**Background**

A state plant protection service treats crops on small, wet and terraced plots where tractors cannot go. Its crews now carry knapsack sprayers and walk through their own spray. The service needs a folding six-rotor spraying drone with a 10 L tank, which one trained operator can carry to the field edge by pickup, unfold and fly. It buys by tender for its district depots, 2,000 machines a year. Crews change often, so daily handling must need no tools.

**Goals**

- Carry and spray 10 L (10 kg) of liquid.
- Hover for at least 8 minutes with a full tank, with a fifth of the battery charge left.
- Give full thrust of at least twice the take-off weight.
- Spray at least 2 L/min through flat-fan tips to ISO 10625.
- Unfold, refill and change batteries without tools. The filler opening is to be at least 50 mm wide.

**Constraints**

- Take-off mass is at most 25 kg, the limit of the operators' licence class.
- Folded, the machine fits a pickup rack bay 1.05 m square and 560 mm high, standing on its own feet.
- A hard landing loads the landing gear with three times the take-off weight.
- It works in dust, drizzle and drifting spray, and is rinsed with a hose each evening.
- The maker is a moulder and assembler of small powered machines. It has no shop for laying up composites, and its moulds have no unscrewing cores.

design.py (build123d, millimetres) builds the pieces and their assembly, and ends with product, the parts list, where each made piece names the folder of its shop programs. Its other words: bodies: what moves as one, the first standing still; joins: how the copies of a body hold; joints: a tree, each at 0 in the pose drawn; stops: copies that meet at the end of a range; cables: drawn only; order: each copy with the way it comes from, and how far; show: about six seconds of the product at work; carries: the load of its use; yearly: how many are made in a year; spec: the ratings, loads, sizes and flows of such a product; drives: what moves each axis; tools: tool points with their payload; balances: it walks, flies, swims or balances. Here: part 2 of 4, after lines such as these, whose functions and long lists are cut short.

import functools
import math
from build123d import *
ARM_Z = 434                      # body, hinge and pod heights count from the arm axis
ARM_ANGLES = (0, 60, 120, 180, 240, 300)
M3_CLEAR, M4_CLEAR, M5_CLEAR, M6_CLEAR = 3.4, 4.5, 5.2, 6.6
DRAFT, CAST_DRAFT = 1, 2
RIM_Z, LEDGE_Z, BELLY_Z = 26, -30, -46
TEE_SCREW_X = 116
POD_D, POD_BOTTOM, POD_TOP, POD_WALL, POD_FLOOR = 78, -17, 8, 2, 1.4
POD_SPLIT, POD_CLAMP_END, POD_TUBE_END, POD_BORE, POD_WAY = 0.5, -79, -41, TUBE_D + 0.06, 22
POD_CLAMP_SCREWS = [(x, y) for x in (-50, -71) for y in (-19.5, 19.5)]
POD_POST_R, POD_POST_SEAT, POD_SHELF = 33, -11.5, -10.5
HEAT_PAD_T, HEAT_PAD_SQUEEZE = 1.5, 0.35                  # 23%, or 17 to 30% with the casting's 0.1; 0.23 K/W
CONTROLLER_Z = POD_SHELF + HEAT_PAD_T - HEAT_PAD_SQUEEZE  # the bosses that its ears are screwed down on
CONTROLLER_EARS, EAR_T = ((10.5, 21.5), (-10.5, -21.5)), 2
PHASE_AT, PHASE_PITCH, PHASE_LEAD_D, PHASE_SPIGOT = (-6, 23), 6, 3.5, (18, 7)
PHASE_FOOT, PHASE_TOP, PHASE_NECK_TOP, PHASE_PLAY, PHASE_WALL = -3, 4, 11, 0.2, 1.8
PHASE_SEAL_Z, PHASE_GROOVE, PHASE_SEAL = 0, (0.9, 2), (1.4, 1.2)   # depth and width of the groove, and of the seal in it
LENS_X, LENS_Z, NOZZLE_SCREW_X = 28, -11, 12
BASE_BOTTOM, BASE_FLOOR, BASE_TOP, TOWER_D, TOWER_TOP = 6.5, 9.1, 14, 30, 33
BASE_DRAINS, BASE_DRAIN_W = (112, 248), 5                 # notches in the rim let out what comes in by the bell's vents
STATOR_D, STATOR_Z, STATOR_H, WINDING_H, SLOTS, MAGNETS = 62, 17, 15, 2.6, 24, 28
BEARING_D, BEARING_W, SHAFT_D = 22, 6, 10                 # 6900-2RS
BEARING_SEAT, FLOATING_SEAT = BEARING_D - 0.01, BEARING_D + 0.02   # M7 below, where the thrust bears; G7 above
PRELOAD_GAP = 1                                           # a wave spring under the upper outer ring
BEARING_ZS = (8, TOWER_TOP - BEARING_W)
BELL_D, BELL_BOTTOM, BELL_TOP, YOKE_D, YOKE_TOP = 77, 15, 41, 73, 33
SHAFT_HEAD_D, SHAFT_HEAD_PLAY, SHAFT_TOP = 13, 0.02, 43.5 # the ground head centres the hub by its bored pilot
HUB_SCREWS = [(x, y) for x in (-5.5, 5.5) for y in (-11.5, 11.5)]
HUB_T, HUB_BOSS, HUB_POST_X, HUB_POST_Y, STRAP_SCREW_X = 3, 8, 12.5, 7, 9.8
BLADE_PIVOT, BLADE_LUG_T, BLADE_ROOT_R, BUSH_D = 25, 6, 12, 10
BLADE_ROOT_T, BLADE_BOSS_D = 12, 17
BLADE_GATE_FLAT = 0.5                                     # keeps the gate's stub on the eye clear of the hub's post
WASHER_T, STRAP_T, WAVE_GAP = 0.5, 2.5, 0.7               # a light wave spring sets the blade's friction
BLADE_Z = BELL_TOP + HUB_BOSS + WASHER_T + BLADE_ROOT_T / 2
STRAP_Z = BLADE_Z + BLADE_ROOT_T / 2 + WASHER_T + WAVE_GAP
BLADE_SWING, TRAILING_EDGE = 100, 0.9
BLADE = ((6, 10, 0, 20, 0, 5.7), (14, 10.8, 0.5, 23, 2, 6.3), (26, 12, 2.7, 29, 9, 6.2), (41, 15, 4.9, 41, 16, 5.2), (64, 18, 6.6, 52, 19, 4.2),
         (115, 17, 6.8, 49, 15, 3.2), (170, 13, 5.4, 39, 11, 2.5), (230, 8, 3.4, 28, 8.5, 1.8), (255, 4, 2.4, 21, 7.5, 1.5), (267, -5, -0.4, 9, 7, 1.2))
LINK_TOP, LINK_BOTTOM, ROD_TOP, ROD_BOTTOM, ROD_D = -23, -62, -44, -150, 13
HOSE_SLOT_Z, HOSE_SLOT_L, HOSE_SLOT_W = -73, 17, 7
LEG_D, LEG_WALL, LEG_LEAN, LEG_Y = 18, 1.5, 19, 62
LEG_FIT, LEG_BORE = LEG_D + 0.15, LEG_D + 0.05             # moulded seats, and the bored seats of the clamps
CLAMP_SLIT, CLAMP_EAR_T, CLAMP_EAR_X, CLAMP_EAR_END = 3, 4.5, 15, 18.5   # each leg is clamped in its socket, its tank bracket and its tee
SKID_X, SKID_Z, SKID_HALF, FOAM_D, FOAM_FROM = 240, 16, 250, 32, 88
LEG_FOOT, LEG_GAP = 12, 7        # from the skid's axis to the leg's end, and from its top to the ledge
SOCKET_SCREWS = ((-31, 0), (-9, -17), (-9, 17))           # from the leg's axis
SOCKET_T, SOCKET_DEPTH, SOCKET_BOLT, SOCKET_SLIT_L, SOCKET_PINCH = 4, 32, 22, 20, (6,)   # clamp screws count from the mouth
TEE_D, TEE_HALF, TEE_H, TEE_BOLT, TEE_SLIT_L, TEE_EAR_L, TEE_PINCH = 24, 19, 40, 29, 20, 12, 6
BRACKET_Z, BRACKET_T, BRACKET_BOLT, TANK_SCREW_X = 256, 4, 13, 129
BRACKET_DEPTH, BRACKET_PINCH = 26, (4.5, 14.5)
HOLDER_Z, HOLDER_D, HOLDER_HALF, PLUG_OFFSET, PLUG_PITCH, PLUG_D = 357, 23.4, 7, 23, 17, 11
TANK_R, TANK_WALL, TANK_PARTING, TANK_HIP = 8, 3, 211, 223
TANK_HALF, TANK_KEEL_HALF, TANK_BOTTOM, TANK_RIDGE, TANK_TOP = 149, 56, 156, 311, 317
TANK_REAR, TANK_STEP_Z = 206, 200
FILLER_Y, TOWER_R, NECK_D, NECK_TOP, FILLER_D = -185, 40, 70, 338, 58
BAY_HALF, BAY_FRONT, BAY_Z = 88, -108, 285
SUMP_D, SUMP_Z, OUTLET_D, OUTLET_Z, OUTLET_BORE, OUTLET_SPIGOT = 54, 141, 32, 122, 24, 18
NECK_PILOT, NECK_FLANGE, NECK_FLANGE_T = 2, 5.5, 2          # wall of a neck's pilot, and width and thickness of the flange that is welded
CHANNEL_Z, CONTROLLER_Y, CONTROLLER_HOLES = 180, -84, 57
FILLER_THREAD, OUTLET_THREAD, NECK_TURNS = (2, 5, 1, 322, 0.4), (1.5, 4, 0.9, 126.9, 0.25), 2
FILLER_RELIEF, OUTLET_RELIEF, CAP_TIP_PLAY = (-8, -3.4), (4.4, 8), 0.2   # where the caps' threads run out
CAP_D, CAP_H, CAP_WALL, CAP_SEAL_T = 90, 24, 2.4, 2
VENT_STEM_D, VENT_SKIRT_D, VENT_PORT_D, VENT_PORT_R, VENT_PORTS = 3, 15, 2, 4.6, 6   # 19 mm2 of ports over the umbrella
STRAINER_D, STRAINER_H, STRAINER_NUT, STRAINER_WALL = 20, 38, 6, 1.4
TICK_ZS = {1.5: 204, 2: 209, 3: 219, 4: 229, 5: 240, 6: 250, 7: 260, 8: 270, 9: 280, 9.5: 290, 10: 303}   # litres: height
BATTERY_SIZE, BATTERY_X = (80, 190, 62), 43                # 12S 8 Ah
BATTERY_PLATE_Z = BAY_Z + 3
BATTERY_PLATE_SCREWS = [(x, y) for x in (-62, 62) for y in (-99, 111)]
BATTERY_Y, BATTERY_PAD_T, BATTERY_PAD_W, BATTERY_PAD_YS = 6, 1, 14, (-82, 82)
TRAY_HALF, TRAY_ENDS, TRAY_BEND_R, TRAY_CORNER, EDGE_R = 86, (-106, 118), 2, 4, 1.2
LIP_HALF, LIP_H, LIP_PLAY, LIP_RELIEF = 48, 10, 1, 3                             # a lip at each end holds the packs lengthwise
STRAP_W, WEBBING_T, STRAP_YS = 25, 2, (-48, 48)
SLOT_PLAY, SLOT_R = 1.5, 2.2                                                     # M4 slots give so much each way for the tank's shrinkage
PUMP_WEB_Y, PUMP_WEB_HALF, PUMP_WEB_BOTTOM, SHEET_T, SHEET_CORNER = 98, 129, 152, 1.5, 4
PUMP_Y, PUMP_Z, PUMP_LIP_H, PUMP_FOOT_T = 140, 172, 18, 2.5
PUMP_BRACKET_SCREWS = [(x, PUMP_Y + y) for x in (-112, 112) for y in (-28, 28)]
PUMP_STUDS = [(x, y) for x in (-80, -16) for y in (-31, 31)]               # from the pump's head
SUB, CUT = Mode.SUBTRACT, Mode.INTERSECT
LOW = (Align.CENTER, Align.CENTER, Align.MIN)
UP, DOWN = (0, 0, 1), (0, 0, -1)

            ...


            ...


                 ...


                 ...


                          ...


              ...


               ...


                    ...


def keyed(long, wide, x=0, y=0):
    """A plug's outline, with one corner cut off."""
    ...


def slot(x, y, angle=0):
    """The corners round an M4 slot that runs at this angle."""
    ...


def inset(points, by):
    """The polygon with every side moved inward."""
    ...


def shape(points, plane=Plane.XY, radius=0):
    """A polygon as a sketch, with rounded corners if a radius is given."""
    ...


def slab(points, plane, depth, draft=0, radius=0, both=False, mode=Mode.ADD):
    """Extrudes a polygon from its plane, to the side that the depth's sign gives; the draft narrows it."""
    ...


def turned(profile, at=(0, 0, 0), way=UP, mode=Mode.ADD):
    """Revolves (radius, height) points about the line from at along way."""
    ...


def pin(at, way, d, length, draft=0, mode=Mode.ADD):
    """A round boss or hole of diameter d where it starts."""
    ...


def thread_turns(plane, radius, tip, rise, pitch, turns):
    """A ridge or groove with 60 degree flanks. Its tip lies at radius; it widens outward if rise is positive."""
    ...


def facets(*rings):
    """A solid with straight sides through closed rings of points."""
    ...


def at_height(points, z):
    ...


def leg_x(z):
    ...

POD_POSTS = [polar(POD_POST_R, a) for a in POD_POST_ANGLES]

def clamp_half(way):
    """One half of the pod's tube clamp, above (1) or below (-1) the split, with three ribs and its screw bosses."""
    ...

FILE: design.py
def make_pod_cap():
    with BuildPart() as part:
        add(clamp_half(1))
        pin((POD_CLAMP_END, 0, 0), (1, 0, 0), POD_BORE, -POD_CLAMP_END, mode=SUB)
        for x, y in POD_CLAMP_SCREWS:
            pin((x, y, POD_SPLIT), UP, M3_CLEAR, 20, -CAST_DRAFT, SUB)
    return part.part


def make_pod_lens():
    """Fills the step under the pod's outer end, over the lamp."""
    r = POD_D / 2
    with BuildPart() as part:
        turned([(0, LENS_Z), (r - 0.4, LENS_Z), (r - 1, LENS_Z - 4), (r - 3, LENS_Z - 8), (0, LENS_Z - 8)])
        slab(rect(LENS_X + 0.2, r + 9, -22, 22), level(LENS_Z), -9, 2, mode=CUT)
        with BuildPart(mode=SUB):
            turned([(0, LENS_Z), (r - 2.2, LENS_Z), (r - 2.7, LENS_Z - 3.6), (r - 4.1, LENS_Z - 6.2), (0, LENS_Z - 6.2)])
            slab(rect(LENS_X + 1.8, r + 9, -19, 19), level(LENS_Z), -9, 3, mode=CUT)
    return part.part


CONTROLLER_END = -26
CONTROLLER_BASE = rect(CONTROLLER_END, 23, -17, 17)


def phase_block(grow, z0, z1, draft=0, mode=Mode.ADD):
    """The outline of the controller's spigot, grown all round, between two heights."""
    with BuildSketch(level(z0)) as plan:
        with Locations(PHASE_AT):
            SlotOverall(PHASE_SPIGOT[0] + 2 * grow, PHASE_SPIGOT[1] + 2 * grow)
    extrude(plan.sketch, z1 - z0, taper=draft, mode=mode)


def make_motor_base(stock=0):
    """The disc on the pod, with the tower that carries stator and bearings. With stock: as cast."""
    r, tower, seat, low, high = BELL_D / 2, TOWER_D / 2, BEARING_SEAT / 2, BEARING_ZS[0] + BEARING_W, BEARING_ZS[1] - PRELOAD_GAP
    s, lean, upper = stock, 0.45 * bool(stock), FLOATING_SEAT / 2
    with BuildPart() as part:
        turned([(seat + 0.4 - 2 * s, BASE_BOTTOM), (POD_D / 2 - POD_WALL - 0.3, BASE_BOTTOM), (POD_D / 2 - POD_WALL - 0.2, POD_TOP), (r, POD_TOP), (r - 0.15, BASE_TOP - 2.5), (r - 1, BASE_TOP - 2),
                (r - 1.1, BASE_TOP), (r - 3, BASE_TOP), (r - 3.3, BASE_FLOOR), (tower + 1.9, BASE_FLOOR), (tower + 1.5, STATOR_Z + s), (tower - 0.03 + s + lean, STATOR_Z + s),
                (tower - 0.03 + s, TOWER_TOP - 0.5), (tower - 0.53 + s, TOWER_TOP), (upper + 0.4 - s, TOWER_TOP), (upper - s, TOWER_TOP - 0.4), (upper - s - lean / 2, high + s), (seat - 1.2 + lean / 3, high + s),
                (seat - 1.2 - lean / 3, low - s), (seat - s - lean / 2 - s, low - s), (seat - 2 * s, BASE_BOTTOM + 0.4)])
        for x, y in POD_POSTS:
            pin((x, y, BASE_TOP), DOWN, 6.4, 5.5, -3)
        phase_block(0.3, BASE_BOTTOM, BASE_FLOOR, -3, SUB)
        for a in BASE_DRAINS:
            slab([swung(p, a) for p in rect(r - 5, r + 1, -BASE_DRAIN_W / 2, BASE_DRAIN_W / 2)], level(BASE_FLOOR), BASE_TOP - BASE_FLOOR + 1, -3, mode=SUB)
        for x, y in POD_POSTS if not stock else ():
            pin((x, y, BASE_BOTTOM), UP, 3, 10, mode=SUB)
    return part.part


BELL_HUB_Z, BELL_WEB_Z = 35.5, 38.4


def make_bell(stock=0):
    """The rotor's cup: six vents in its top, a seat for the magnet ring, and a hub for shaft and propeller. With stock: as cast."""
    r, yoke, bore, s, lean = BELL_D / 2, YOKE_D / 2 + 0.03, SHAFT_D / 2, stock, 0.6 * bool(stock)
    skirt = [(r + s + lean, BELL_BOTTOM), (r + s, BELL_TOP + s)] if stock else [(r - 0.4, BELL_BOTTOM), (r, BELL_BOTTOM + 0.4), (r, BELL_TOP - 3.6), (r - 0.4, BELL_TOP - 3.2), (r, BELL_TOP - 2), (r, BELL_TOP - 0.6), (r - 0.6, BELL_TOP)]
    centre = [(bore - 0.5, BELL_TOP + s), (bore - 1, TOWER_TOP - s)] if stock else [(bore + 0.4, BELL_TOP), (bore, BELL_TOP - 0.4), (bore, TOWER_TOP)]
    with BuildPart() as part:
        turned([*skirt, *centre, (6.5, TOWER_TOP - s), (7.6, BELL_HUB_Z), (16.5, BELL_HUB_Z), (18, BELL_WEB_Z), (yoke - 2.5, BELL_WEB_Z), (yoke - 1.5, YOKE_TOP - s),
                (yoke - s - lean, YOKE_TOP - s), *([(yoke - s, BELL_BOTTOM)] if stock else [(yoke, BELL_BOTTOM + 0.4), (yoke + 0.4, BELL_BOTTOM)])])
        for a in ARM_ANGLES:
            slab([polar(21, a + 12), polar(32.5, a + 8), polar(33, a + 30), polar(32.5, a + 52), polar(21, a + 48)], level(BELL_WEB_Z - 0.1), 4, -3, radius=2, mode=SUB)
        for x, y in HUB_SCREWS if not stock else ():
            pin((x, y, BELL_TOP), DOWN, 3, 8, mode=SUB)
    return part.part


def make_balance_weight():
    """Each bell is spun with its shaft and magnets and balanced to G6.3, 2 g mm, by putty on its light side; drawn at its usual size"""
    r = YOKE_D / 2 + 0.03
    with BuildPart() as part:
        revolve(shape([(r - 2.5, BELL_WEB_Z), (r - 3.5, BELL_WEB_Z), (r - 3.5, YOKE_TOP + 1), (r - 1.5, YOKE_TOP)], Plane.XZ), Axis.Z, 20)
    return part.part


SHAFT_END, SHAFT_PRESS, SHAFT_HOLLOW = BEARING_ZS[0] + 0.5, 0.04, 32


def make_motor_shaft():
    """Its head centres the propeller; the M5 end screw in its foot clamps both inner rings, their spacer and the bell under that head"""
    r, head = SHAFT_D / 2, (SHAFT_HEAD_D - SHAFT_HEAD_PLAY) / 2
    with BuildPart() as part:
        turned([(2.5, SHAFT_END), (r - 0.4, SHAFT_END), (r, SHAFT_END + 0.4), (r, TOWER_TOP + 0.3), (r + SHAFT_PRESS / 2, TOWER_TOP + 0.6), (r + SHAFT_PRESS / 2, BELL_TOP), (head, BELL_TOP),
                (head, SHAFT_TOP - 0.5), (head - 0.5, SHAFT_TOP), (0, SHAFT_TOP), (0, SHAFT_END + SHAFT_HOLLOW), (2.1, SHAFT_END + SHAFT_HOLLOW - 1.3), (2.1, SHAFT_END + 11), (2.5, SHAFT_END + 11)])
    return part.part


def make_stator():
    with BuildPart() as part:
        turned(rect(TOWER_D / 2, 19, STATOR_Z, STATOR_Z + STATOR_H))
        with BuildSketch(level(STATOR_Z)):
            with PolarLocations(24, SLOTS):
                Rectangle(12, 2.4)
            with PolarLocations(STATOR_D / 2 - 0.9, SLOTS):
                Rectangle(1.5, 6.2)
        extrude(amount=STATOR_H)
        with BuildSketch(level(STATOR_Z - WINDING_H)):
            with PolarLocations(24.3, SLOTS):
                Trapezoid(6.6, 9, 84.5, rotation=90)
        extrude(amount=STATOR_H + 2 * WINDING_H)
    return part.part


def make_magnet_ring():
    with BuildPart() as part:
        turned(rect(YOKE_D / 2 - 2, YOKE_D / 2, STATOR_Z - 1, YOKE_TOP))
        with BuildSketch(level(STATOR_Z)):
            with PolarLocations(STATOR_D / 2 + 2.2, MAGNETS):
                Rectangle(3.4, 5.8)
        extrude(amount=STATOR_H)
    return part.part


def make_motor_controller():
    """A potted block on a metal base, with two screw ears and the spigot of the phase connector; the tab at its end carries the lamp over the pod's window."""
    (x, y), (deep, wide) = PHASE_AT, PHASE_GROOVE
    with BuildPart() as part:
        phase_block(0, PHASE_FOOT, PHASE_TOP)
        chamfer(part.edges().group_by(Axis.Z)[-1], 0.8)
        phase_block(1, PHASE_SEAL_Z - wide / 2, PHASE_SEAL_Z + wide / 2, mode=SUB)
        phase_block(-deep, PHASE_FOOT, PHASE_SEAL_Z + wide / 2)
        slab(rect(x - PHASE_SPIGOT[0] / 2 - 1, x + PHASE_SPIGOT[0] / 2 + 1, 14, y + PHASE_SPIGOT[1] / 2 + 1), level(CONTROLLER_Z), PHASE_FOOT - CONTROLLER_Z, radius=2)
        slab(CONTROLLER_BASE, level(CONTROLLER_Z), 11, radius=2)
        slab(rect(22, LENS_X + 7, -6, 6), level(LENS_Z + POD_WALL + 2), 1.6)
        slab(rect(LENS_X + 3, LENS_X + 6, -4, 4), level(LENS_Z + POD_WALL + 2), -1.8)
        for x, y in CONTROLLER_EARS:
            slab(rect(x - 3.5, x + 3.5, y * 0.6, y + math.copysign(3.5, y)), level(CONTROLLER_Z), EAR_T, radius=2)
            pin((x, y, CONTROLLER_Z), UP, M3_CLEAR, EAR_T, mode=SUB)
    return part.part


def make_phase_seal():
    """Drawn at its free size: the plug squeezes it by a fifth"""
    thick, wide = PHASE_SEAL
    with BuildPart() as part:
        phase_block(thick - PHASE_GROOVE[0], PHASE_SEAL_Z - wide / 2, PHASE_SEAL_Z + wide / 2)
        phase_block(-PHASE_GROOVE[0], PHASE_SEAL_Z - wide, PHASE_SEAL_Z + wide, mode=SUB)
    return part.part


def make_phase_plug():
    """Its shoulder lies under the motor base, and its neck is bedded in silicone in the base's window, which shuts that and lets the plug find the spigot.
    The three contacts on the winding's tails click into the neck and are potted there"""
    with BuildPart() as part:
        phase_block(PHASE_PLAY + PHASE_WALL, PHASE_FOOT + 0.5, BASE_BOTTOM)
        phase_block(PHASE_PLAY, PHASE_FOOT, PHASE_TOP + 0.5, mode=SUB)
        phase_block(PHASE_PLAY + 0.6, PHASE_FOOT + 0.5, PHASE_FOOT + 1.7, 30, SUB)
        phase_block(0, BASE_BOTTOM, PHASE_NECK_TOP)
    return part.part


def make_heat_pad():
    """Drawn at its free thickness"""
    with BuildPart() as part:
        slab(CONTROLLER_BASE, level(POD_SHELF), HEAT_PAD_T, radius=2)
    return part.part


def make_plug(size):
    """A keyed plug that enters its socket along -z."""
    with BuildPart() as part:
        slab(keyed(*size[:2]), Plane.XY, size[2])
    return part.part


# ---- Propeller
# Blades are conditioned, weighed on a moment scale about their bushes and sold in pairs that match within 1 g mm. Each propeller is then balanced on its pilot to 2 g mm (G6.3)
# by sanding under the heavy blade's tip. Pilot and pivots are bored in one set-up, and the pilot's play adds 1.4 g mm.
def make_prop_hub(tapped=True):
    """Stands on the bell at z = 0; the posts beside its bosses carry the strap and end the blades' swing."""
    waist = [(BLADE_PIVOT, -7.5), (8, -16), (-8, -16), (-BLADE_PIVOT, -7.5), (-BLADE_PIVOT, 7.5), (-8, 16), (8, 16), (BLADE_PIVOT, 7.5)]
    with BuildPart() as part:
        slab(waist, Plane.XY, HUB_T, 3, radius=3)
        for s in (1, -1):
            pin((s * BLADE_PIVOT, 0, 0), UP, 16.6, HUB_BOSS, CAST_DRAFT)
            slab(rect(s * (HUB_POST_X - 3.2), s * HUB_POST_X, -HUB_POST_Y, HUB_POST_Y), level(BLADE_Z - BELL_TOP + 1.5), BELL_TOP - BLADE_Z + 1, -CAST_DRAFT)
            slab(rect(s * (HUB_POST_X - 1), s * (BLADE_PIVOT - 6), -2, 2), level(1), HUB_BOSS - 2, 3)
            pin((s * STRAP_SCREW_X, 0, STRAP_Z - BELL_TOP), DOWN, 5.6, STRAP_Z - BELL_TOP - 1, -DRAFT)
        pin((0, 0, HUB_T), DOWN, SHAFT_HEAD_D - 0.8 * (not tapped), HUB_T, 0 if tapped else -3, SUB)
        for x, y in HUB_SCREWS:
            pin((x, y, 0), UP, M3_CLEAR, HUB_T, -3, SUB)
        for s in (1, -1):
            if tapped:
                pin((s * BLADE_PIVOT, 0, 0), UP, 5, HUB_BOSS, mode=SUB)
                pin((s * BLADE_PIVOT, 0, HUB_BOSS), DOWN, PIVOT_HOLE, BOLT_SINK, mode=SUB)
                turned([(0, 0), (1.5, 0), (1.5, STRAP_TAP), (1.25, STRAP_TAP), (1.25, STRAP_TAP + 1.5), (0, STRAP_TAP + 2.2)], (s * STRAP_SCREW_X, 0, STRAP_Z - BELL_TOP), DOWN, SUB)
            else:
                pin((s * BLADE_PIVOT, 0, HUB_BOSS), DOWN, 3.8, HUB_BOSS, 3, SUB)
    return part.part


# Each blade bolt stands in double shear: its shoulder is sunk in the hub and fits the strap, which ties the two blades' pulls together.
PIVOT_HOLE, BOLT_SINK, STRAP_TAP = 8, 2, 7
BOLT_D, BOLT_HEAD_D, BOLT_HEAD_H, BOLT_THREAD_L, BOLT_KEY, BOLT_KEY_DEPTH = PIVOT_HOLE - 0.03, 15, 3, 5.9, 4, 2.4
BOLT_Z = STRAP_Z + STRAP_T + 0.1
BOLT_SHOULDER = BOLT_Z - BELL_TOP - HUB_BOSS + BOLT_SINK
STRAP_HALF, STRAP_CORNER, STRAP_EYE, COUNTERSINK = 8.5, 8, 4, 6.8


def make_hub_strap():
    with BuildPart() as part:
        with BuildSketch():
            RectangleRounded(2 * (BLADE_PIVOT + STRAP_HALF), 2 * STRAP_HALF, STRAP_CORNER)
            with Locations((-BLADE_PIVOT, 0), (BLADE_PIVOT, 0)):
                Circle(PIVOT_HOLE / 2, mode=SUB)
            Circle(STRAP_EYE / 2, mode=SUB)
        extrude(amount=STRAP_T)
        with Locations((-STRAP_SCREW_X, 0, STRAP_T), (STRAP_SCREW_X, 0, STRAP_T)):
            CounterSinkHole(M3_CLEAR / 2, COUNTERSINK / 2, STRAP_T, 90)
    return part.part


BOLT_HEAD = [(BOLT_HEAD_D / 2, 0), (BOLT_HEAD_D / 2, 1), (6.2, 2.1), (3.6, BOLT_HEAD_H)]


def make_blade_bolt():
    """A shoulder bolt with an M5 end; z = 0 is under its head."""
    tip = -BOLT_SHOULDER - BOLT_THREAD_L
    with BuildPart() as part:
        turned([(0, tip), (2.5, tip), (2.5, -BOLT_SHOULDER - 0.8), (2.24, -BOLT_SHOULDER - 0.8), (2.24, -BOLT_SHOULDER), (BOLT_D / 2, -BOLT_SHOULDER), (BOLT_D / 2, 0), *BOLT_HEAD, (0, BOLT_HEAD_H)])
        with BuildSketch(level(BOLT_HEAD_H)):
            RegularPolygon(BOLT_KEY / 2, 6, major_radius=False)
        extrude(amount=-BOLT_KEY_DEPTH, mode=SUB)
    return part.part


def blade_stations():
    """The blade's rows, with more between them on smooth curves."""
    columns = [Edge.make_spline([Vector(row[0], row[k], 0) for row in BLADE], parameters=[row[0] for row in BLADE]) for k in range(1, 6)]
    xs = sorted({a[0] + (b[0] - a[0]) * f for a, b in zip(BLADE, BLADE[1:]) for f in (0, 0.5, 1)})
    return [(x, *(c.geom_adaptor().Value(x).Y() for c in columns)) for x in xs]


def blade_point(row, hand, along, side):
    """A point of the aerofoil: along the chord from 0 to 1, on its upper (1) or lower (-1) side, or on the camber line (0)."""
    x, y, z, chord, pitch, thick = row
    half = (thick / 2 - 0.15) * 2.3 * along ** 0.4 * (1 - along) + TRAILING_EDGE / 2 * along
    rise = 0.035 * chord * min(pitch / 10, 1) * 4 * along * (1 - along) + side * half
    u, v = swung((-along * chord, rise), pitch)
    return Vector(x, hand * (y + u), z + v)


BLADE_LUG = [(0, -BLADE_ROOT_R), (10, -10.8), (22, -7), (22, 6), (10, 10.8), (0, BLADE_ROOT_R)]


def make_blade(hand):
    """Along +x from its pivot; hand 1 turns counter-clockwise seen from above."""
    steps = (1, 0.75, 0.5, 0.3, 0.14, 0.04)
    sections = []
    for row in blade_stations():
        points = [blade_point(row, hand, a, 1) for a in steps] + [blade_point(row, hand, 0, 0)] + [blade_point(row, hand, a, -1) for a in steps[::-1]]
        sections.append(Wire([Edge.make_spline(points, parameters=[-1, -0.866, -0.707, -0.548, -0.374, -0.2, 0, 0.2, 0.374, 0.548, 0.707, 0.866, 1]), Edge.make_line(points[-1], points[0])]))
    with BuildPart() as part:
        with BuildSketch():
            Circle(BLADE_ROOT_R)
            Polygon(*[(x, hand * y) for x, y in BLADE_LUG][::hand], align=None)
            with Locations((-BLADE_ROOT_R, 0)):
                Rectangle(2 * BLADE_GATE_FLAT, BLADE_ROOT_R, mode=SUB)
        extrude(amount=BLADE_LUG_T / 2, both=True)
        slab([(x, z) for z, x in mirrored([(BLADE_LUG_T / 2 + 1, -20), (BLADE_LUG_T / 2 + 1, 8), (0.5, 23)])], across(20), 40, mode=CUT)   # the lug runs out into the neck
        for way in (UP, DOWN):
            pin(Vector(way) * BLADE_ROOT_T / 2, -Vector(way), BLADE_BOSS_D, BLADE_ROOT_T / 2 - 2, -6)
        add(Solid.make_loft(sections))
        pin((0, 0, -BLADE_ROOT_T), UP, BUSH_D - 0.04, 2 * BLADE_ROOT_T, mode=SUB)
    return part.part


def make_blade_ccw(): return make_blade(1)
def make_blade_cw(): return make_blade(-1)


# ---- Landing gear. Fittings are drawn with the leg along z; +x points outward, and the floor's plane leans in them.
LEG_L = (ARM_Z + LEDGE_Z - SKID_Z) / cos(LEG_LEAN) - LEG_FOOT - LEG_GAP
FLAT = Plane.XY.rotated((0, LEG_LEAN, 0))


def up_leg(z):
    """How far a height lies up the leg from the skid's axis."""
    return (z - SKID_Z) / cos(LEG_LEAN)

LEG_HOLES = [TEE_BOLT, up_leg(BRACKET_Z) - BRACKET_BOLT, up_leg(HOLDER_Z), up_leg(ARM_Z + LEDGE_Z) - SOCKET_BOLT]
FITTING_HALF = 12.5              # to the seats of a cross screw's head and nut


def make_leg():
    with BuildPart() as part:
        turned(rect(LEG_D / 2 - LEG_WALL, LEG_D / 2, 0, LEG_L))
        for k, s in enumerate(LEG_HOLES):
            way = Vector(1, 0, 0) if k == 0 else Vector(0, 1, 0)
            pin(Vector(0, 0, s - LEG_FOOT) - way * LEG_D, way, M3_CLEAR, 2 * LEG_D, mode=SUB)
    return part.part


SKID_L, FOAM_L = 2 * (SKID_HALF - 6), SKID_HALF - FOAM_FROM


def make_skid():
    with BuildPart() as part:
        turned(rect(LEG_D / 2 - LEG_WALL, LEG_D / 2, -SKID_L / 2, SKID_L / 2), way=(0, 1, 0))
        for y in (-LEG_Y, LEG_Y):
            pin((-LEG_D, y, 0), (1, 0, 0), M3_CLEAR, 2 * LEG_D, mode=SUB)
    return part.part


def make_skid_foam():
    """A closed foam sleeve along z, 2 mm narrower than the skid that it grips."""
    r, bore, length = FOAM_D / 2, LEG_D / 2 - 1, FOAM_L
    with BuildPart() as part:
        turned([(bore, 0), (r - 3.5, 0), (r, 7), (r, length - 2.5), (r - 0.8, length - 0.8), (r - 2.5, length), (0, length), (0, length - 6), (bore, length - 6)])
    return part.part


def seat_profile(length):
    """The seat of a leg or skid, from its mouth inward."""
    r = LEG_FIT / 2
    return [(0, 0), (r + 0.5 + length * tan(0.52), 0), (r + length * tan(0.52), 0.6), (r, length), (0, length)]


def socket_bore(at, way, length):
    turned(seat_profile(length), at, way, SUB)


def cored_seat(length):
    """A clamp's seat as it leaves the mould, from its mouth inward, with stock for the boring head."""
    r = LEG_BORE / 2 - 0.45
    return [(0, 0), (LEG_BORE / 2 + 0.5, 0), (r + length * tan(0.52), 0.8), (r, length), (0, length)]


def clamp_seat(at, way, length, bored):
    turned(cored_seat(length), at, way, SUB)
    if bored:
        pin(at, way, LEG_BORE, length, mode=SUB)


def clamp_slit(mouth, length):
    """The slit from a clamp's bore out between its ears. mouth: a plane on the clamp's end, with x toward the ears and z into the seat."""
    with BuildPart() as part:
        slab(rect(0, CLAMP_EAR_END + 3, -CLAMP_SLIT / 2, CLAMP_SLIT / 2), mouth, length, DRAFT)
    return part.part


def clamp_ears(mouth, length):
    """Two ears that run from the mouth up to a flange."""
    for s in (1, -1):
        slab(rect(LEG_D / 2 - 1, CLAMP_EAR_END, s * CLAMP_SLIT / 2, s * CLAMP_HALF_W), mouth, length, -DRAFT)


def pinch_place(mouth, along):
    """Where a clamp screw crosses the slit, with its head toward +z."""
    return mouth.location * Pos(CLAMP_EAR_X, 0, along) * Rot(-90, 0, 0)


def pinch_hole(mouth, along):
    place = Plane(pinch_place(mouth, along))
    pin(place.origin - place.z_dir * 8, place.z_dir, M3_CLEAR, 16, mode=SUB)


CLAMP_HALF_W = CLAMP_SLIT / 2 + CLAMP_EAR_T
SOCKET_MOUTH, BRACKET_MOUTH, TEE_MOUTH = Plane((0, 0, -SOCKET_DEPTH), (-1, 0, 0), UP), Plane((0, 0, -BRACKET_DEPTH), (1, 0, 0), UP), Plane((0, 0, TEE_H), (0, -1, 0), DOWN)
SOCKET_SEAT_L, BRACKET_SEAT_L, TEE_SEAT_L = SOCKET_DEPTH - LEG_GAP, BRACKET_DEPTH + 5, TEE_H - LEG_FOOT


def cross_boss(z, way):
    """Seats for a screw's head and nut on both sides of a fitting."""
    for s in (1, -1):
        pin(Vector(0, 0, z) + Vector(way) * s * FITTING_HALF, Vector(way) * -s, 7, 7, -2)
    pin(Vector(0, 0, z) - Vector(way) * 20, way, M3_CLEAR, 40, mode=SUB)


def make_skid_tee(bored=True):
    with BuildPart() as part:
        r = TEE_D / 2
        turned([(0, -TEE_HALF), (r - 1, -TEE_HALF), (r, -TEE_HALF + 2), (r, TEE_HALF - 2), (r - 1, TEE_HALF), (0, TEE_HALF)], way=(0, 1, 0))
        turned([(0, 0), (r - 0.3, 0), (r - 0.3, TEE_H - 1.5), (r - 1.2, TEE_H), (0, TEE_H)])
        slab([(-16, 10), (16, 10), (9, 24), (-9, 24)], Plane.YZ, 1.3, 3, both=True)
        slab(rect(-CLAMP_EAR_END, -4, TEE_H - TEE_EAR_L, TEE_H), Plane.YZ, CLAMP_HALF_W, DRAFT, radius=3, both=True)
        for z in (0, TEE_BOLT):
            cross_boss(z, (1, 0, 0))
        clamp_seat(TEE_MOUTH.origin, DOWN, TEE_SEAT_L, bored)
        add(clamp_slit(TEE_MOUTH, TEE_SLIT_L), mode=SUB)
        pinch_hole(TEE_MOUTH, TEE_PINCH)
        for s in (1, -1):
            socket_bore((0, s * TEE_HALF, 0), (0, -s, 0), TEE_HALF)
    return part.part


def flange(points, thick, draft, radius):
    """A level plate under z = 0 whose edges run along the leg."""
    with BuildPart() as part:
        slab([(x * cos(LEG_LEAN), y) for x, y in points], level(20), -45, draft, radius=radius)
        slab(rect(-80, 80, -80, 80), FLAT, -thick, mode=CUT)
    return part.part


def leg_collar(d, depth, draft):
    """A tube round the leg under a flange, with a rib on each side for the cross screw."""
    with BuildPart() as part:
        pin((0, 0, -depth), UP, d, depth + 6, -draft)
        slab(rect(-3.8, 3.8, -FITTING_HALF + 0.2, FITTING_HALF - 0.2), level(-depth), depth + 6, -draft)
        slab(rect(-80, 80, -80, 80), FLAT, -80, mode=CUT)
    return part.part


def make_leg_socket(drilled=True):
    """A slit clamp, whose ears are also the flange's gussets; the cross screw only backs it up."""
    with BuildPart() as part:
        add(flange([(-40, -5), (-15, -25), (-3, -25), (14.5, -7), (14.5, 7), (-3, 25), (-15, 25), (-40, 5)], SOCKET_T, 0.6, 4))
        add(leg_collar(22, SOCKET_DEPTH, DRAFT))
        with BuildPart():
            clamp_ears(SOCKET_MOUTH, SOCKET_DEPTH + 8)
            slab(rect(-80, 80, -80, 80), FLAT.offset(-1), -80, mode=CUT)
        clamp_seat(SOCKET_MOUTH.origin, UP, SOCKET_SEAT_L, drilled)
        add(clamp_slit(SOCKET_MOUTH, SOCKET_SLIT_L), mode=SUB)
        if drilled:
            pin((0, -20, -SOCKET_BOLT), (0, 1, 0), M3_CLEAR, 40, mode=SUB)
            for along in SOCKET_PINCH:
                pinch_hole(SOCKET_MOUTH, along)
            for x, y in SOCKET_SCREWS:
                pin(FLAT.from_local_coords((x, y, 0)), -FLAT.z_dir, M4_CLEAR, SOCKET_T + 0.1, mode=SUB)
    return part.part


BRACKET_REACH = TANK_SCREW_X - leg_x(BRACKET_Z)


def make_tank_bracket(drilled=True):
    """A clamp that is slit from end to end, with two screws through its ears; the cross screw sets its height."""
    with BuildPart() as part:
        add(flange([(BRACKET_REACH - 9, -12), (0, -12), (0, 12), (BRACKET_REACH - 9, 12)], BRACKET_T, DRAFT, 3))
        add(leg_collar(24, BRACKET_DEPTH, DRAFT))
        with BuildPart():
            for s in (1, -1):
                add(facets(*[[(x, s * (9.3 + side * (1.4 + z * tan(DRAFT))), z) for x, z in ((-5, 14), (-33, 14), (-32, 7), (-5, -18))] for side in (-1, 1)]))
            slab(rect(-80, 80, -80, 80), FLAT.offset(-1), -80, mode=CUT)
        with BuildPart():
            clamp_ears(BRACKET_MOUTH, BRACKET_DEPTH)
            slab(rect(-80, 80, -80, 80), FLAT, -80, mode=CUT)
        clamp_seat(BRACKET_MOUTH.origin, UP, BRACKET_SEAT_L, drilled)
        add(clamp_slit(BRACKET_MOUTH, BRACKET_DEPTH), mode=SUB)
        if drilled:
            pin((0, -20, -BRACKET_BOLT), (0, 1, 0), M3_CLEAR, 40, mode=SUB)
            for along in BRACKET_PINCH:
                pinch_hole(BRACKET_MOUTH, along)
            pin(FLAT.from_local_coords((BRACKET_REACH, 0, 0)), -FLAT.z_dir, M6_CLEAR, BRACKET_T + 0.1, mode=SUB)
    return part.part


def make_plug_holder():
    """A ring on a rear leg with two eyes for a pack's bullet connectors."""
    with BuildPart() as part:
        pin((0, 0, -HOLDER_HALF), UP, HOLDER_D, 2 * HOLDER_HALF)
        slab([(-9, -4), (-PLUG_OFFSET, -PLUG_PITCH / 2), (-PLUG_OFFSET, PLUG_PITCH / 2), (-9, 4)], Plane.XZ, 1.6, both=True)
        for z in (-PLUG_PITCH / 2, PLUG_PITCH / 2):
            for s in (1, -1):
                pin((-PLUG_OFFSET, 0, z), (0, s, 0), PLUG_D + 4.2, 5, DRAFT)
            pin((-PLUG_OFFSET, -6, z), (0, 1, 0), PLUG_D + 0.2, 12, mode=SUB)
        cross_boss(0, (0, 1, 0))
        for s in (1, -1):
            socket_bore((0, 0, s * HOLDER_HALF), (0, 0, -s), HOLDER_HALF)
    return part.part


# ---- Tank
TANK_FACET, TANK_CHEEK, TANK_BLEND = ((TANK_HALF + 10, -87), (91, -137)), ((30, -184), (59, -153)), 25
CHIN = ((-112, TANK_BOTTOM + TANK_R), (-240, 306))
TANK_INSERTS = ([(sx * TANK_SCREW_X, sy * LEG_Y, BRACKET_Z, 6) for sx in (1, -1) for sy in (1, -1)] + [(x, y, TANK_STEP_Z, 4) for x, y in PUMP_BRACKET_SCREWS]
                + [(0, CONTROLLER_Y + s * CONTROLLER_HOLES / 2, CHANNEL_Z, 4) for s in (1, -1)])
INSERT_L = {4: 6, 6: 8}
RECESS_BACK, RECESS_R = ((-129, 156), (-138, 211)), 6           # y and z of the core of the radar seat in the chin
RADAR_SPOTS = [(x, z) for x in (-36, 36) for z in (178, 205)]
NECK_HOLES = [((0, FILLER_Y, TANK_TOP), DOWN, FILLER_D + 2 * NECK_PILOT), ((0, 0, SUMP_Z), UP, OUTLET_BORE + 2 * NECK_PILOT)]


def grown(core, by):
    with BuildPart() as part:
        add(core)
        offset(amount=by)
    return part.part


def block_core(points, plane, depth):
    with BuildPart() as part:
        slab(points, plane, depth)
    return part.part


def flared(x0, x1, y0, y1, z, to, flare):
    return facets(at_height(rect(x0, x1, y0, y1), z), at_height(rect(x0 - flare, x1 + flare, y0 - flare, y1 + flare), to))


@functools.cache
def tank_core():
    """The faceted hull with its filler tower, battery bay and pump step, before its corners are rounded."""
    r, bottom, rear = TANK_R, TANK_BOTTOM + TANK_R, TANK_REAR - TANK_R
    ridge, top = TANK_RIDGE - r, TANK_TOP - r
    with BuildPart() as part:
        with BuildSketch(level(TANK_BOTTOM)) as plan:
            Polygon(*mirrored([*TANK_CHEEK, *TANK_FACET[::-1], (TANK_FACET[0][0], rear - 44), (116, rear)]), align=None)
            with Locations((0, FILLER_Y)):
                Circle(TOWER_R)
            fillet([v for v in plan.vertices() if v.Y < TANK_CHEEK[1][1] + 1], TANK_BLEND)
        extrude(amount=170, taper=DRAFT)
        slab([CHIN[1], CHIN[0], (210, bottom), (210, ridge - 7), (-60, ridge + 1.5), (-60, 340), (CHIN[1][0], 340)], Plane.YZ.offset(-200), 400, mode=CUT)
        slab(mirrored([(TANK_KEEL_HALF, bottom), (TANK_HALF, TANK_PARTING), (TANK_HALF - 0.3, TANK_HIP), (TANK_HALF - 0.3 - (ridge - TANK_HIP) * tan(LEG_LEAN), ridge), (80, ridge), (69, top)]), across(300), 600, mode=CUT)
        add(grown(flared(-BAY_HALF + 3, BAY_HALF - 3, BAY_FRONT + 3, 250, BAY_Z + 3, 340, 3), 3 + r), mode=SUB)
        add(grown(block_core([(58, TANK_STEP_Z - 6), (250, TANK_STEP_Z - 6), (250, 120), (32, 120)], Plane.YZ.offset(-200), 400), 6 + r), mode=SUB)
    return part.part


@functools.cache
def tank_hollows():
    """Cores and radii of what is sunk into the tank: radar seat, controller channel and the four bracket seats."""
    (y0, z0), (y1, z1) = RECESS_BACK
    return [(facets(at_height(rect(-38, 38, -220, y1), z1), at_height(rect(-55, 55, -220, y0), z0)), RECESS_R),
            (flared(-16, 16, -140, -46, CHANNEL_Z - 3, 140, 2), 3),
            *[(flared(*sorted((sx * (TANK_SCREW_X - 10), sx * 190)), sy * LEG_Y - 12, sy * LEG_Y + 12, BRACKET_Z - 3, 160, 4), 3) for sx in (1, -1) for sy in (1, -1)]]


def half_inset(profile, wall):
    """A round profile, a wall further in, closed to its axis."""
    inner = inset(mirrored(profile), wall)[:len(profile)]
    return [(0, inner[0][1]), *inner, (0, inner[-1][1])]


def tank_form(wall):
    """The tank's outer form as it leaves the mould, or the room inside a wall."""
    with BuildPart() as part:
        add(grown(tank_core(), TANK_R - wall))
        add([grown(core, radius + wall) for core, radius in tank_hollows()], mode=SUB)
        sump = SUMP_D / 2
        turned(half_inset([(sump - 6, SUMP_Z), (sump - 0.2, SUMP_Z + 5), (sump, TANK_BOTTOM - 2), (sump + 12, TANK_BOTTOM + 10)], wall))
        with BuildPart():
            for x, y in BATTERY_PLATE_SCREWS:                        # pads that keep the straps free under the plate
                turned([(0, BAY_Z - 1 - wall), (9 - wall * 0.6, BAY_Z - 1 - wall), (6 - wall * 0.6, BATTERY_PLATE_Z - wall), (0, BATTERY_PLATE_Z - wall)], (x, y, 0))
        with BuildPart(mode=SUB):
            for x, y, z, d in TANK_INSERTS + [(x, y, BATTERY_PLATE_Z, 4) for x, y in BATTERY_PLATE_SCREWS]:   # blind seats of the inserts
                r, depth, way = d / 2 + 0.5 + wall, INSERT_L[d] + 2 + wall, DOWN if z == BATTERY_PLATE_Z else UP
                turned([(0, -1), (r, -1), (r, depth - 0.6 * wall), *([(r - 0.6 * wall, depth)] if wall else []), (0, depth)], (x, y, z), way)
    return part.part


def tank_ticks():
    """The level marks on the left front facet."""
    (x0, y0), (x1, y1) = TANK_FACET
    run = Vector(x0 - x1, y1 - y0).normalized()
    out = Vector(run.Y, -run.X)
    with BuildPart() as part:
        for litres, z in TICK_ZS.items():
            depth = TANK_R - (z - TANK_BOTTOM) * tan(DRAFT)
            at = Vector(-x1, y1, z) - run * (17 - (z - TICK_ZS[2]) * 0.12) + out * depth
            slab(rect(0, 6 if litres % 2 else 11, -0.7, 0.7), Plane(at + out, run, out), -1.5)
    return part.part


def radar_spots():
    """Four drill marks in the back of the radar seat, and the way into the wall."""
    (y0, z0), (y1, z1) = RECESS_BACK
    way = Vector(0, z1 - z0, y0 - y1).normalized()
    return [(Vector(x, y0 + (y1 - y0) * (z - z0) / (z1 - z0), z) + way * RECESS_R, way) for x, z in RADAR_SPOTS]


def make_tank():
    with BuildPart() as part:
        add(tank_form(0))
        add(tank_form(TANK_WALL), mode=SUB)
        with BuildPart(mode=SUB):
            add(tank_ticks())
            for at, way in radar_spots():
                turned([(0, 1.8), (2, 0.6), (2, -1), (0, -1)], at, way)
            for at, way, d in NECK_HOLES:
                pin(at, way, d, TANK_WALL + 1)
    return part.part


def make_neck(d, thread, bore, seat, rim):
    """A threaded fitting, spin-welded to the tank at the height of its seat: the pilot runs in a drilled hole, and the driver takes the flange by its notches.
    Injection moulded, so that its thread leaves the mould and holds its size"""
    (depth, pitch, crest, z, _), s = thread, math.copysign(1, rim - seat)
    root, pilot = d / 2 - depth, bore / 2 + NECK_PILOT - 0.05
    edge = bore / 2 + NECK_PILOT + NECK_FLANGE
    with BuildPart() as part:
        turned([(bore / 2, rim), (root - 0.4, rim), (root, rim - 3.2 * s), (root, seat + s * (NECK_FLANGE_T + 0.3)), (edge, seat + s * NECK_FLANGE_T), (edge - 0.05, seat), (pilot, seat),
                (pilot - 0.05, seat - s * (TANK_WALL - 0.5)), (pilot - 0.5, seat - s * TANK_WALL), (bore / 2 + 0.25, seat - s * TANK_WALL)])
        for turn in thread_turns(level(z), d / 2, crest, -depth - 0.2, pitch, NECK_TURNS):
            add(turn)
        for a in (45, 135, 225, 315):
            slab([swung(p, a) for p in rect(edge - 1.5, edge + 1, -2, 2)], level(seat), s * (NECK_FLANGE_T + 0.3), -DRAFT, mode=SUB)
    return part.part


def make_filler_neck(): return make_neck(NECK_D, FILLER_THREAD, FILLER_D, TANK_TOP, NECK_TOP)
def make_outlet_neck(): return make_neck(OUTLET_D, OUTLET_THREAD, OUTLET_BORE, SUMP_Z, OUTLET_Z)


CAP_Z = NECK_TOP + CAP_SEAL_T - 0.4                              # the cap's ceiling, with its seal squeezed
CAP_SKIRT, SEAL_LIP_D = CAP_H - CAP_WALL, FILLER_D - 0.4
FILLER_MOUTH = 2 - CAP_SKIRT


def cap_form(wall):
    """The filler cap's outside with its eight grip lobes, or the room inside a wall."""
    r = CAP_D / 2 - 2 - wall
    with BuildPart() as part:
        turned([(0, CAP_WALL - wall), (r - 3, CAP_WALL - wall), (r - 1, CAP_WALL - 0.9 - wall), (r - 0.4, -1 - wall), (r, -CAP_SKIRT), (0, -CAP_SKIRT)])
        for k in range(8):
            pin((*polar(CAP_D / 2 - 17, 45 * k), -CAP_SKIRT), UP, 34 - 2 * wall, CAP_SKIRT - 1.5 - wall, DRAFT)
    return part.part


def cap_bore(d, thread):
    """The radius of a cap's bore, and of the floor of its thread."""
    depth, _, _, _, play = thread
    return d / 2 - depth + play, d / 2 + play


def cap_phase(thread, origin, side):
    """The height of a cap's groove at +x when the cap is tight: it bears on the neck's thread from above (1) or below (-1)."""
    _, _, _, z, play = thread
    return z - origin - side * (CAP_TIP_PLAY / 2 + play * tan(30) - 0.03)


def cap_thread(d, thread, origin, side, relief, mouth):
    """What is cut from a cap: its bore, the thread and the thread's relief. The thread is cut, not moulded on an unscrewing core"""
    (depth, pitch, crest, _, _), (bore, floor) = thread, cap_bore(d, thread)
    near, far = relief[::-side]
    with BuildPart() as groove:
        for turn in thread_turns(level(cap_phase(thread, origin, side) - pitch), floor, crest + CAP_TIP_PLAY, -depth - 0.2, pitch, NECK_TURNS + 2):
            add(turn)
        pin((0, 0, (near + far) / 2), (0, 0, side), 2 * d, 30, mode=CUT)
    with BuildPart() as room:
        turned([(bore - 0.8, mouth), (bore + 1, mouth), (bore, mouth - side), (bore, near), (floor + 0.1, near), (floor + 0.1, far), (bore - 0.8, far)])
    return room.part, groove.part


def make_filler_cap(threaded=True):
    """z = 0 is its ceiling; the thread is in an inner skirt, and a lip holds the seal."""
    (bore, floor), lip = cap_bore(NECK_D, FILLER_THREAD), SEAL_LIP_D / 2
    with BuildPart() as part:
        add(cap_form(0))
        add(cap_form(CAP_WALL), mode=SUB)
        turned([(bore - 0.3, 0), (floor + 2, 0), (floor + 1.8, FILLER_MOUTH), (bore - 0.1, FILLER_MOUTH)])
        turned([(lip, 0), (lip, -2.2), (lip - 0.5, -3), (lip - 1.4, -3), (lip - 1.6, 0)])
        for k in range(8):
            slab([polar(13, 45 * k - 5), polar(33, 45 * k - 9), polar(33, 45 * k + 9), polar(13, 45 * k + 5)], level(CAP_WALL), -0.6, mode=SUB)
        pin((0, 0, 0), UP, VENT_STEM_D, CAP_WALL, mode=SUB)
        with PolarLocations(VENT_PORT_R, VENT_PORTS):
            Cylinder(VENT_PORT_D / 2, CAP_WALL, align=LOW, mode=SUB)
        if threaded:
            for cut in cap_thread(NECK_D, FILLER_THREAD, CAP_Z, -1, FILLER_RELIEF, FILLER_MOUTH):
                add(cut, mode=SUB)
    return part.part


def make_seal(outside, inside):
    with BuildPart() as part:
        turned(rect(inside / 2, outside / 2, 0, CAP_SEAL_T))
    return part.part


SEALS = {"filler seal": (NECK_D - 2 * FILLER_THREAD[0], SEAL_LIP_D - 1.3), "outlet seal": (OUTLET_D - 2 * OUTLET_THREAD[0], OUTLET_SPIGOT)}
def make_filler_seal(): return make_seal(*SEALS["filler seal"])
def make_outlet_seal(): return make_seal(*SEALS["outlet seal"])


def make_vent_valve():
    """The umbrella lies inside the cap, under the ports, with its rim sprung against the ceiling: the pump's suction lifts it, and slosh presses it shut"""
    stem, skirt = VENT_STEM_D / 2 + 0.1, VENT_SKIRT_D / 2
    with BuildPart() as part:
        turned([(0, CAP_WALL + 1.6), (stem - 0.6, CAP_WALL + 1.6), (stem + 0.7, CAP_WALL + 0.4), (stem + 0.7, CAP_WALL), (stem, CAP_WALL), (stem, -0.9), (skirt - 1.7, -0.7),
                (skirt - 0.5, 0.15), (skirt, 0.15), (skirt, -0.4), (skirt - 1.5, -1.3), (0, -1.8)])
    return part.part


OUTLET_CAP_Z = OUTLET_Z - CAP_SEAL_T + 0.4
OUTLET_CAP_H, OUTLET_CAP_FLOOR, OUTLET_SPIGOT_H, ELBOW_THREAD, ELBOW_Z, ELBOW_TURN = 16, 2.6, 4, 12, -18, 66
ELBOW_STUD_L = OUTLET_CAP_FLOOR + OUTLET_SPIGOT_H + STRAINER_NUT


def make_outlet_cap(threaded=True):
    """z = 0 is its floor; M12 x 1.5 for the elbow."""
    r, bore, high = OUTLET_D / 2 + 2.3, cap_bore(OUTLET_D, OUTLET_THREAD)[0], OUTLET_CAP_H
    with BuildPart() as part:
        turned([(0, -OUTLET_CAP_FLOOR), (r - 1.2, -OUTLET_CAP_FLOOR), (r - 0.3, -1.6), (r, high), (bore - 0.1, high), (bore - 0.25, 0), (OUTLET_SPIGOT / 2 - 0.3, 0), (OUTLET_SPIGOT / 2 - 0.5, OUTLET_SPIGOT_H), (0, OUTLET_SPIGOT_H)])
        with Locations((0, 0, -1)), PolarLocations(r - 0.3, 16):
            Cone(1.1, 1.4, high + 1, align=LOW)
        pin((0, 0, -OUTLET_CAP_FLOOR), UP, ELBOW_THREAD if threaded else ELBOW_THREAD - 2, 7, 0 if threaded else -DRAFT, SUB)
        if threaded:
            for cut in cap_thread(OUTLET_D, OUTLET_THREAD, OUTLET_CAP_Z, 1, OUTLET_RELIEF, high):
                add(cut, mode=SUB)
    return part.part


def make_strainer():
    """Screws on the elbow's stud, stands up through the neck into the sump, and comes out with the outlet cap. The gauze in its windows, 1,200 mm2, is left out"""
    r, inner, high = STRAINER_D / 2, STRAINER_D / 2 - STRAINER_WALL, (STRAINER_H - STRAINER_NUT - 6) / 2
    with BuildPart() as part:
        turned([(ELBOW_THREAD / 2, 0), (r, 0), (r, STRAINER_H - 1), (r - 1, STRAINER_H), (0, STRAINER_H), (0, STRAINER_H - STRAINER_WALL), (inner, STRAINER_H - STRAINER_WALL),
                (inner, STRAINER_NUT), (ELBOW_THREAD / 2, STRAINER_NUT)])
        for z in (STRAINER_NUT + 1, STRAINER_NUT + 3 + high):
            for a in (0, 90, 180, 270):
                slab([(0, 0), polar(2 * r, a - 35), polar(2 * r, a + 35)], level(z), high, mode=SUB)
    return part.part


# The battery plate's flat, from the packs' centre; the lips stand in its notched ends
LIP_Y = BATTERY_SIZE[1] / 2 + LIP_PLAY
PACKS_HALF = BATTERY_X + BATTERY_SIZE[0] / 2
TRAY_WINDOWS = [rect(x - 35, x + 35, y - 22, y + 22) for x in (-39, 39) for y in (-50, 0, 50)]
TRAY_SLOTS = [slot(x, y - BATTERY_Y, math.degrees(math.atan2(y - BATTERY_Y, x))) for x, y in BATTERY_PLATE_SCREWS]


def tray_outline(lip_end):
    """With the lips lying flat and ending at this y; the notches in its sides take the straps."""
    half = [p for y in STRAP_YS for p in ((TRAY_HALF, y - STRAP_W / 2 - 4), (PACKS_HALF, y - STRAP_W / 2 - 1), (PACKS_HALF, y + STRAP_W / 2 + 1), (TRAY_HALF, y + STRAP_W / 2 + 4))]
    root, ear = LIP_Y - TRAY_BEND_R - LIP_RELIEF, LIP_HALF + LIP_RELIEF
    front, rear = ([(LIP_HALF, s * lip_end), (LIP_HALF, s * root), (ear, s * root), (ear, end - BATTERY_Y), (TRAY_HALF, end - BATTERY_Y)] for s, end in zip((-1, 1), TRAY_ENDS))
    return mirrored(front + half + rear[::-1])


def make_battery_plate():
    """Its slots point at its centre, so that they follow the tank's shrinkage."""
    tangent, t = LIP_Y - TRAY_BEND_R, SHEET_T
    with BuildPart() as part:
        slab(tray_outline(LIP_Y + 5), Plane.XY, t, radius=EDGE_R)
        for s in (1, -1):
            slab(rect(-LIP_HALF - 1, LIP_HALF + 1, s * tangent, s * (LIP_Y + 6)), Plane.XY, t, mode=SUB)
            with BuildPart() as lip:
                with BuildSketch(Plane.YZ.offset(-LIP_HALF)) as section:
                    Polygon(*[(s * y, z) for y, z in ((tangent - 1, 0), (LIP_Y + t, 0), (LIP_Y + t, t + LIP_H), (LIP_Y, t + LIP_H), (LIP_Y, t), (tangent - 1, t))][::s], align=None)
                    fillet([v for v in section.vertices() if abs(v.X - s * (LIP_Y + t)) + abs(v.Y) < 1e-6], TRAY_BEND_R + t)
                    fillet([v for v in section.vertices() if abs(v.X - s * LIP_Y) + abs(v.Y - t) < 1e-6], TRAY_BEND_R)
                extrude(amount=2 * LIP_HALF)
                fillet(lip.edges().filter_by(Axis.Y).group_by(Axis.Z)[-1], EDGE_R)
        for window in TRAY_WINDOWS:
            slab(window, Plane.XY, t, radius=TRAY_CORNER, mode=SUB)
        for corners in TRAY_SLOTS:
            slab(corners, Plane.XY, t, radius=SLOT_R, mode=SUB)
    return part.part


PUMP_LIP_Y, PUMP_BEND_R, PUMP_PORT_D, STUD_D = 2 * PUMP_Y - PUMP_WEB_Y, 2, 20, 4
PUMP_WINDOWS = [rect(x0, x1, PUMP_Y - 22, PUMP_Y + 22) for x0, x1 in ((-96, -8), (4, 96))]
PUMP_WEB_WINDOWS = [rect(s * 20, s * 88, 159, 182) for s in (1, -1)]
PUMP_SLOTS = [slot(x, y, math.degrees(math.atan2(y - PUMP_Y, x))) for x, y in PUMP_BRACKET_SCREWS]   # they point at the bracket's centre, and so follow the tank's shrinkage


def make_pump_bracket():
    """In the tank's coordinates: a channel under the tank's step. Its web and its lip are two beams, and the pump hangs from studs beside both,
    so that its first mode, near 290 Hz, lies far over its 50 Hz"""
    front, rear, z, t = PUMP_WEB_Y, PUMP_LIP_Y, TANK_STEP_Z, SHEET_T
    with BuildPart() as part:
        with BuildSketch(Plane.YZ.offset(-PUMP_WEB_HALF)) as section:
            Polygon((front, PUMP_WEB_BOTTOM), (front + t, PUMP_WEB_BOTTOM), (front + t, z - t), (rear - t, z - t), (rear - t, z - PUMP_LIP_H), (rear, z - PUMP_LIP_H), (rear, z), (front, z), align=None)
            fillet([v for v in section.vertices() if abs(v.Y - z) < 1e-6], PUMP_BEND_R + t)
            fillet([v for v in section.vertices() if abs(v.Y - z + t) < 1e-6], PUMP_BEND_R)
        extrude(amount=2 * PUMP_WEB_HALF)
        fillet([e for e in part.edges() if abs(e.length - t) < 1e-6], SHEET_CORNER)
        for corners in PUMP_SLOTS:
            slab(corners, level(z), -t, radius=SLOT_R, mode=SUB)
        for window in PUMP_WINDOWS:
            slab(window, level(z), -t, radius=SHEET_CORNER, mode=SUB)
        for window in PUMP_WEB_WINDOWS:
            slab(window, across(front), -t, radius=SHEET_CORNER, mode=SUB)
        for x, y in PUMP_STUDS:
            pin((x, PUMP_Y + y, z), DOWN, STUD_D, t, mode=SUB)
        pin((0, front, PUMP_Z), (0, 1, 0), PUMP_PORT_D, t, mode=SUB)
    return part.part


PUMP_FOOT = TANK_STEP_Z - SHEET_T - PUMP_Z
PUMP_INLET = (38, 0, -26)


def make_pump():
    """Motor toward -x, pump head about the origin; its foot is on top, the inlet points down and the outlet forward"""
    with BuildPart() as part:
        turned([(0, -98), (19, -98), (22, -95), (22, -32), (25, -28), (25, -16), (0, -16)], way=(1, 0, 0))
        slab(rect(-25, 25, -25, 25), Plane.YZ.offset(-16), 40, radius=9)
        slab(rect(-11, 11, -12, 14), Plane.YZ.offset(24), 24, radius=4)
        for y in (-18, 18):
            for z in (-18, 0, 18):
                pin((24, y, z), (1, 0, 0), 6, 2)
        slab(rect(PUMP_STUDS[0][0] - 6, PUMP_STUDS[-1][0] + 6, PUMP_STUDS[0][1] - 5.5, PUMP_STUDS[-1][1] + 5.5), level(PUMP_FOOT), -PUMP_FOOT_T, radius=5)
        slab(rect(PUMP_STUDS[0][0] - 4, -34, -14, 14), level(PUMP_FOOT), -11)
        pin((0, -24, 0), (0, -1, 0), 16, 15)
        pin(PUMP_INLET, UP, 15, 16)
        pin((0, -42, 0), (0, 1, 0), 8, 40, mode=SUB)
        pin(PUMP_INLET, UP, 8, 28, mode=SUB)
        pin((-6, 0, 0), (1, 0, 0), 8, 46, mode=SUB)
        turned([(0, -98), (3.05, -98), (3.05, -88), (13.5, -88), (13.5, -42), (3.05, -42), (3.05, -30), (17, -30), (17, -17), (0, -17)], way=(1, 0, 0), mode=SUB)
        for x, y in PUMP_STUDS:
            pin((x, y, PUMP_FOOT), DOWN, M4_CLEAR, PUMP_FOOT_T, mode=SUB)
    return part.part


def make_pump_rotor():
    """Armature, shaft and the eccentric that rocks the wobble plate"""
    with BuildPart() as part:
        turned([(0, -97), (3, -97), (3, -87.9), (13, -87.9), (13, -42.1), (3, -42.1), (3, -22), (0, -22)], way=(1, 0, 0))
        pin((-28, 2, 0), (1, 0, 0), 24, 8)
    return part.part


def make_pump_controller():
    """Hangs under z = 0 by its two ears, whose slots take screws 54 to 60 apart."""
    with BuildPart() as part:
        slab(rect(-17, 17, -23.5, 23.5), Plane.XY, -22, radius=3)
        slab(rect(-8, 8, -34, 34), Plane.XY, -2, radius=4)
        slab(rect(-14, 14, 8, 20), level(-22), -7.5, radius=2)
        for s in (1, -1):
            slab(slot(0, s * CONTROLLER_HOLES / 2, 90), Plane.XY, -2, radius=SLOT_R, mode=SUB)
    return part.part


def port(at, way, hose, length):
    """One leg of a push-in fitting, from its centre outward."""
    turned([(0, 0), (hose / 2 + 1.5, 0), (hose / 2 + 1.5, length * 0.3), (hose / 2 + 2.7, length * 0.4), (hose / 2 + 2.7, length), (0, length)], at, way)


def make_fitting(legs, extra=None):
    """A push-in fitting: legs lists (way, hose, length)."""
    with BuildPart() as part:
        for way, hose, length in legs:
            port((0, 0, 0), way, hose, length)
        if extra:
            extra()
        for way, hose, length in legs:
            pin((0, 0, 0), way, hose - 2, length, mode=SUB)
            pin(Vector(way) * length, -Vector(way), hose + 0.1, length / 2, mode=SUB)
    return part.part


UNION = (((1, 0, 0), 6, 13), ((-1, 0, 0), 6, 13))
SIDE_TEE = (((0, 1, 0), 6, 15), ((0, -1, 0), 6, 15), (DOWN, 8, 14))
PUMP_TEE = (((1, 0, 0), 8, 17), ((-1, 0, 0), 8, 17))
ELBOW = (((1, 0, 0), 8, 15),)
SIDE_TEE_AT, PUMP_TEE_Y = (129, 0, LEDGE_Z - 8), PUMP_Y - 52


def make_union():
    return make_fitting(UNION)


def make_side_tee():
    def ear():
        slab(rect(TEE_SCREW_X - SIDE_TEE_AT[0] - 4, 3, -4, 4), level(8), -3.5)
        slab(rect(-3, 3, -4, 4), level(8), -6)
        pin((TEE_SCREW_X - SIDE_TEE_AT[0], 0, 8), DOWN, 3.2, 4, mode=SUB)
    return make_fitting(SIDE_TEE, ear)


def make_pump_tee():
    def stem():
        pin((0, 0, 0), (0, 1, 0), 10, 13)
        pin((0, 0, 0), (0, 1, 0), 8, 27)
        pin((0, 0, 0), (0, 1, 0), 5.5, 27, mode=SUB)
    return make_fitting(PUMP_TEE, stem)


def make_outlet_elbow():
    def stud():
        top = -ELBOW_Z - OUTLET_CAP_FLOOR
        turned([(0, -5.5), (4, -5.5), (5.8, -3), (5.8, top), (ELBOW_THREAD / 2, top), (ELBOW_THREAD / 2, top + ELBOW_STUD_L), (0, top + ELBOW_STUD_L)])
        slab([polar(8, 60 * k) for k in range(6)], level(top), -4)
        pin((0, 0, -3), UP, 6, top + ELBOW_STUD_L + 3, mode=SUB)
    return make_fitting(ELBOW, stud)


def make_collet(hose):
    with BuildPart() as part:
        turned([(hose / 2 + 0.05, 0), (hose / 2 + 1.6, 0), (hose / 2 + 1.6, 1), (hose / 2 + 2.7, 1), (hose / 2 + 2.7, 2.8), (hose / 2 + 0.05, 2.8)])
    return part.part


# ---- Nozzle drop, in the pod's coordinates
def make_nozzle_mount():
    with BuildPart() as part:
        with BuildSketch(level(POD_BOTTOM)):
            SlotOverall(2 * NOZZLE_SCREW_X + 9, 19)
        extrude(amount=-3, taper=2)
        turned([(0, POD_BOTTOM - 3), (8.6, POD_BOTTOM - 3), (8.5, LINK_TOP), (ROD_D / 2 + 0.15, LINK_TOP), (ROD_D / 2, LINK_TOP - 14), (ROD_D / 2 - 1, LINK_TOP - 16), (0, LINK_TOP - 16)])
        pin((0, 0, POD_BOTTOM), DOWN, 9.4, 20, 1.5, SUB)
        for s in (1, -1):
            pin((s * NOZZLE_SCREW_X, 0, POD_BOTTOM), DOWN, M3_CLEAR, 3, mode=SUB)
    return part.part


def make_nozzle_link():
    """The silicone sleeve that lets the rod give way on impact; it is stretched over mount and rod."""
    with BuildPart() as part:
        turned([(ROD_D / 2 - 0.3, LINK_TOP), (9, LINK_TOP), (8.2, LINK_BOTTOM), (ROD_D / 2 - 0.3, LINK_BOTTOM)])
    return part.part


def make_nozzle_rod():
    """The hose enters by the slot and runs down inside."""
    with BuildPart() as part:
        turned(rect(ROD_D / 2 - 1, ROD_D / 2, ROD_BOTTOM, ROD_TOP))
        with BuildSketch(Plane.YZ):
            with Locations((0, HOSE_SLOT_Z)):
                SlotOverall(HOSE_SLOT_L, HOSE_SLOT_W, rotation=90)
        extrude(amount=-ROD_D, mode=SUB)
    return part.part


NOZZLE_CLAMP = (-10.5, -3.5, ROD_BOTTOM + 8.5)
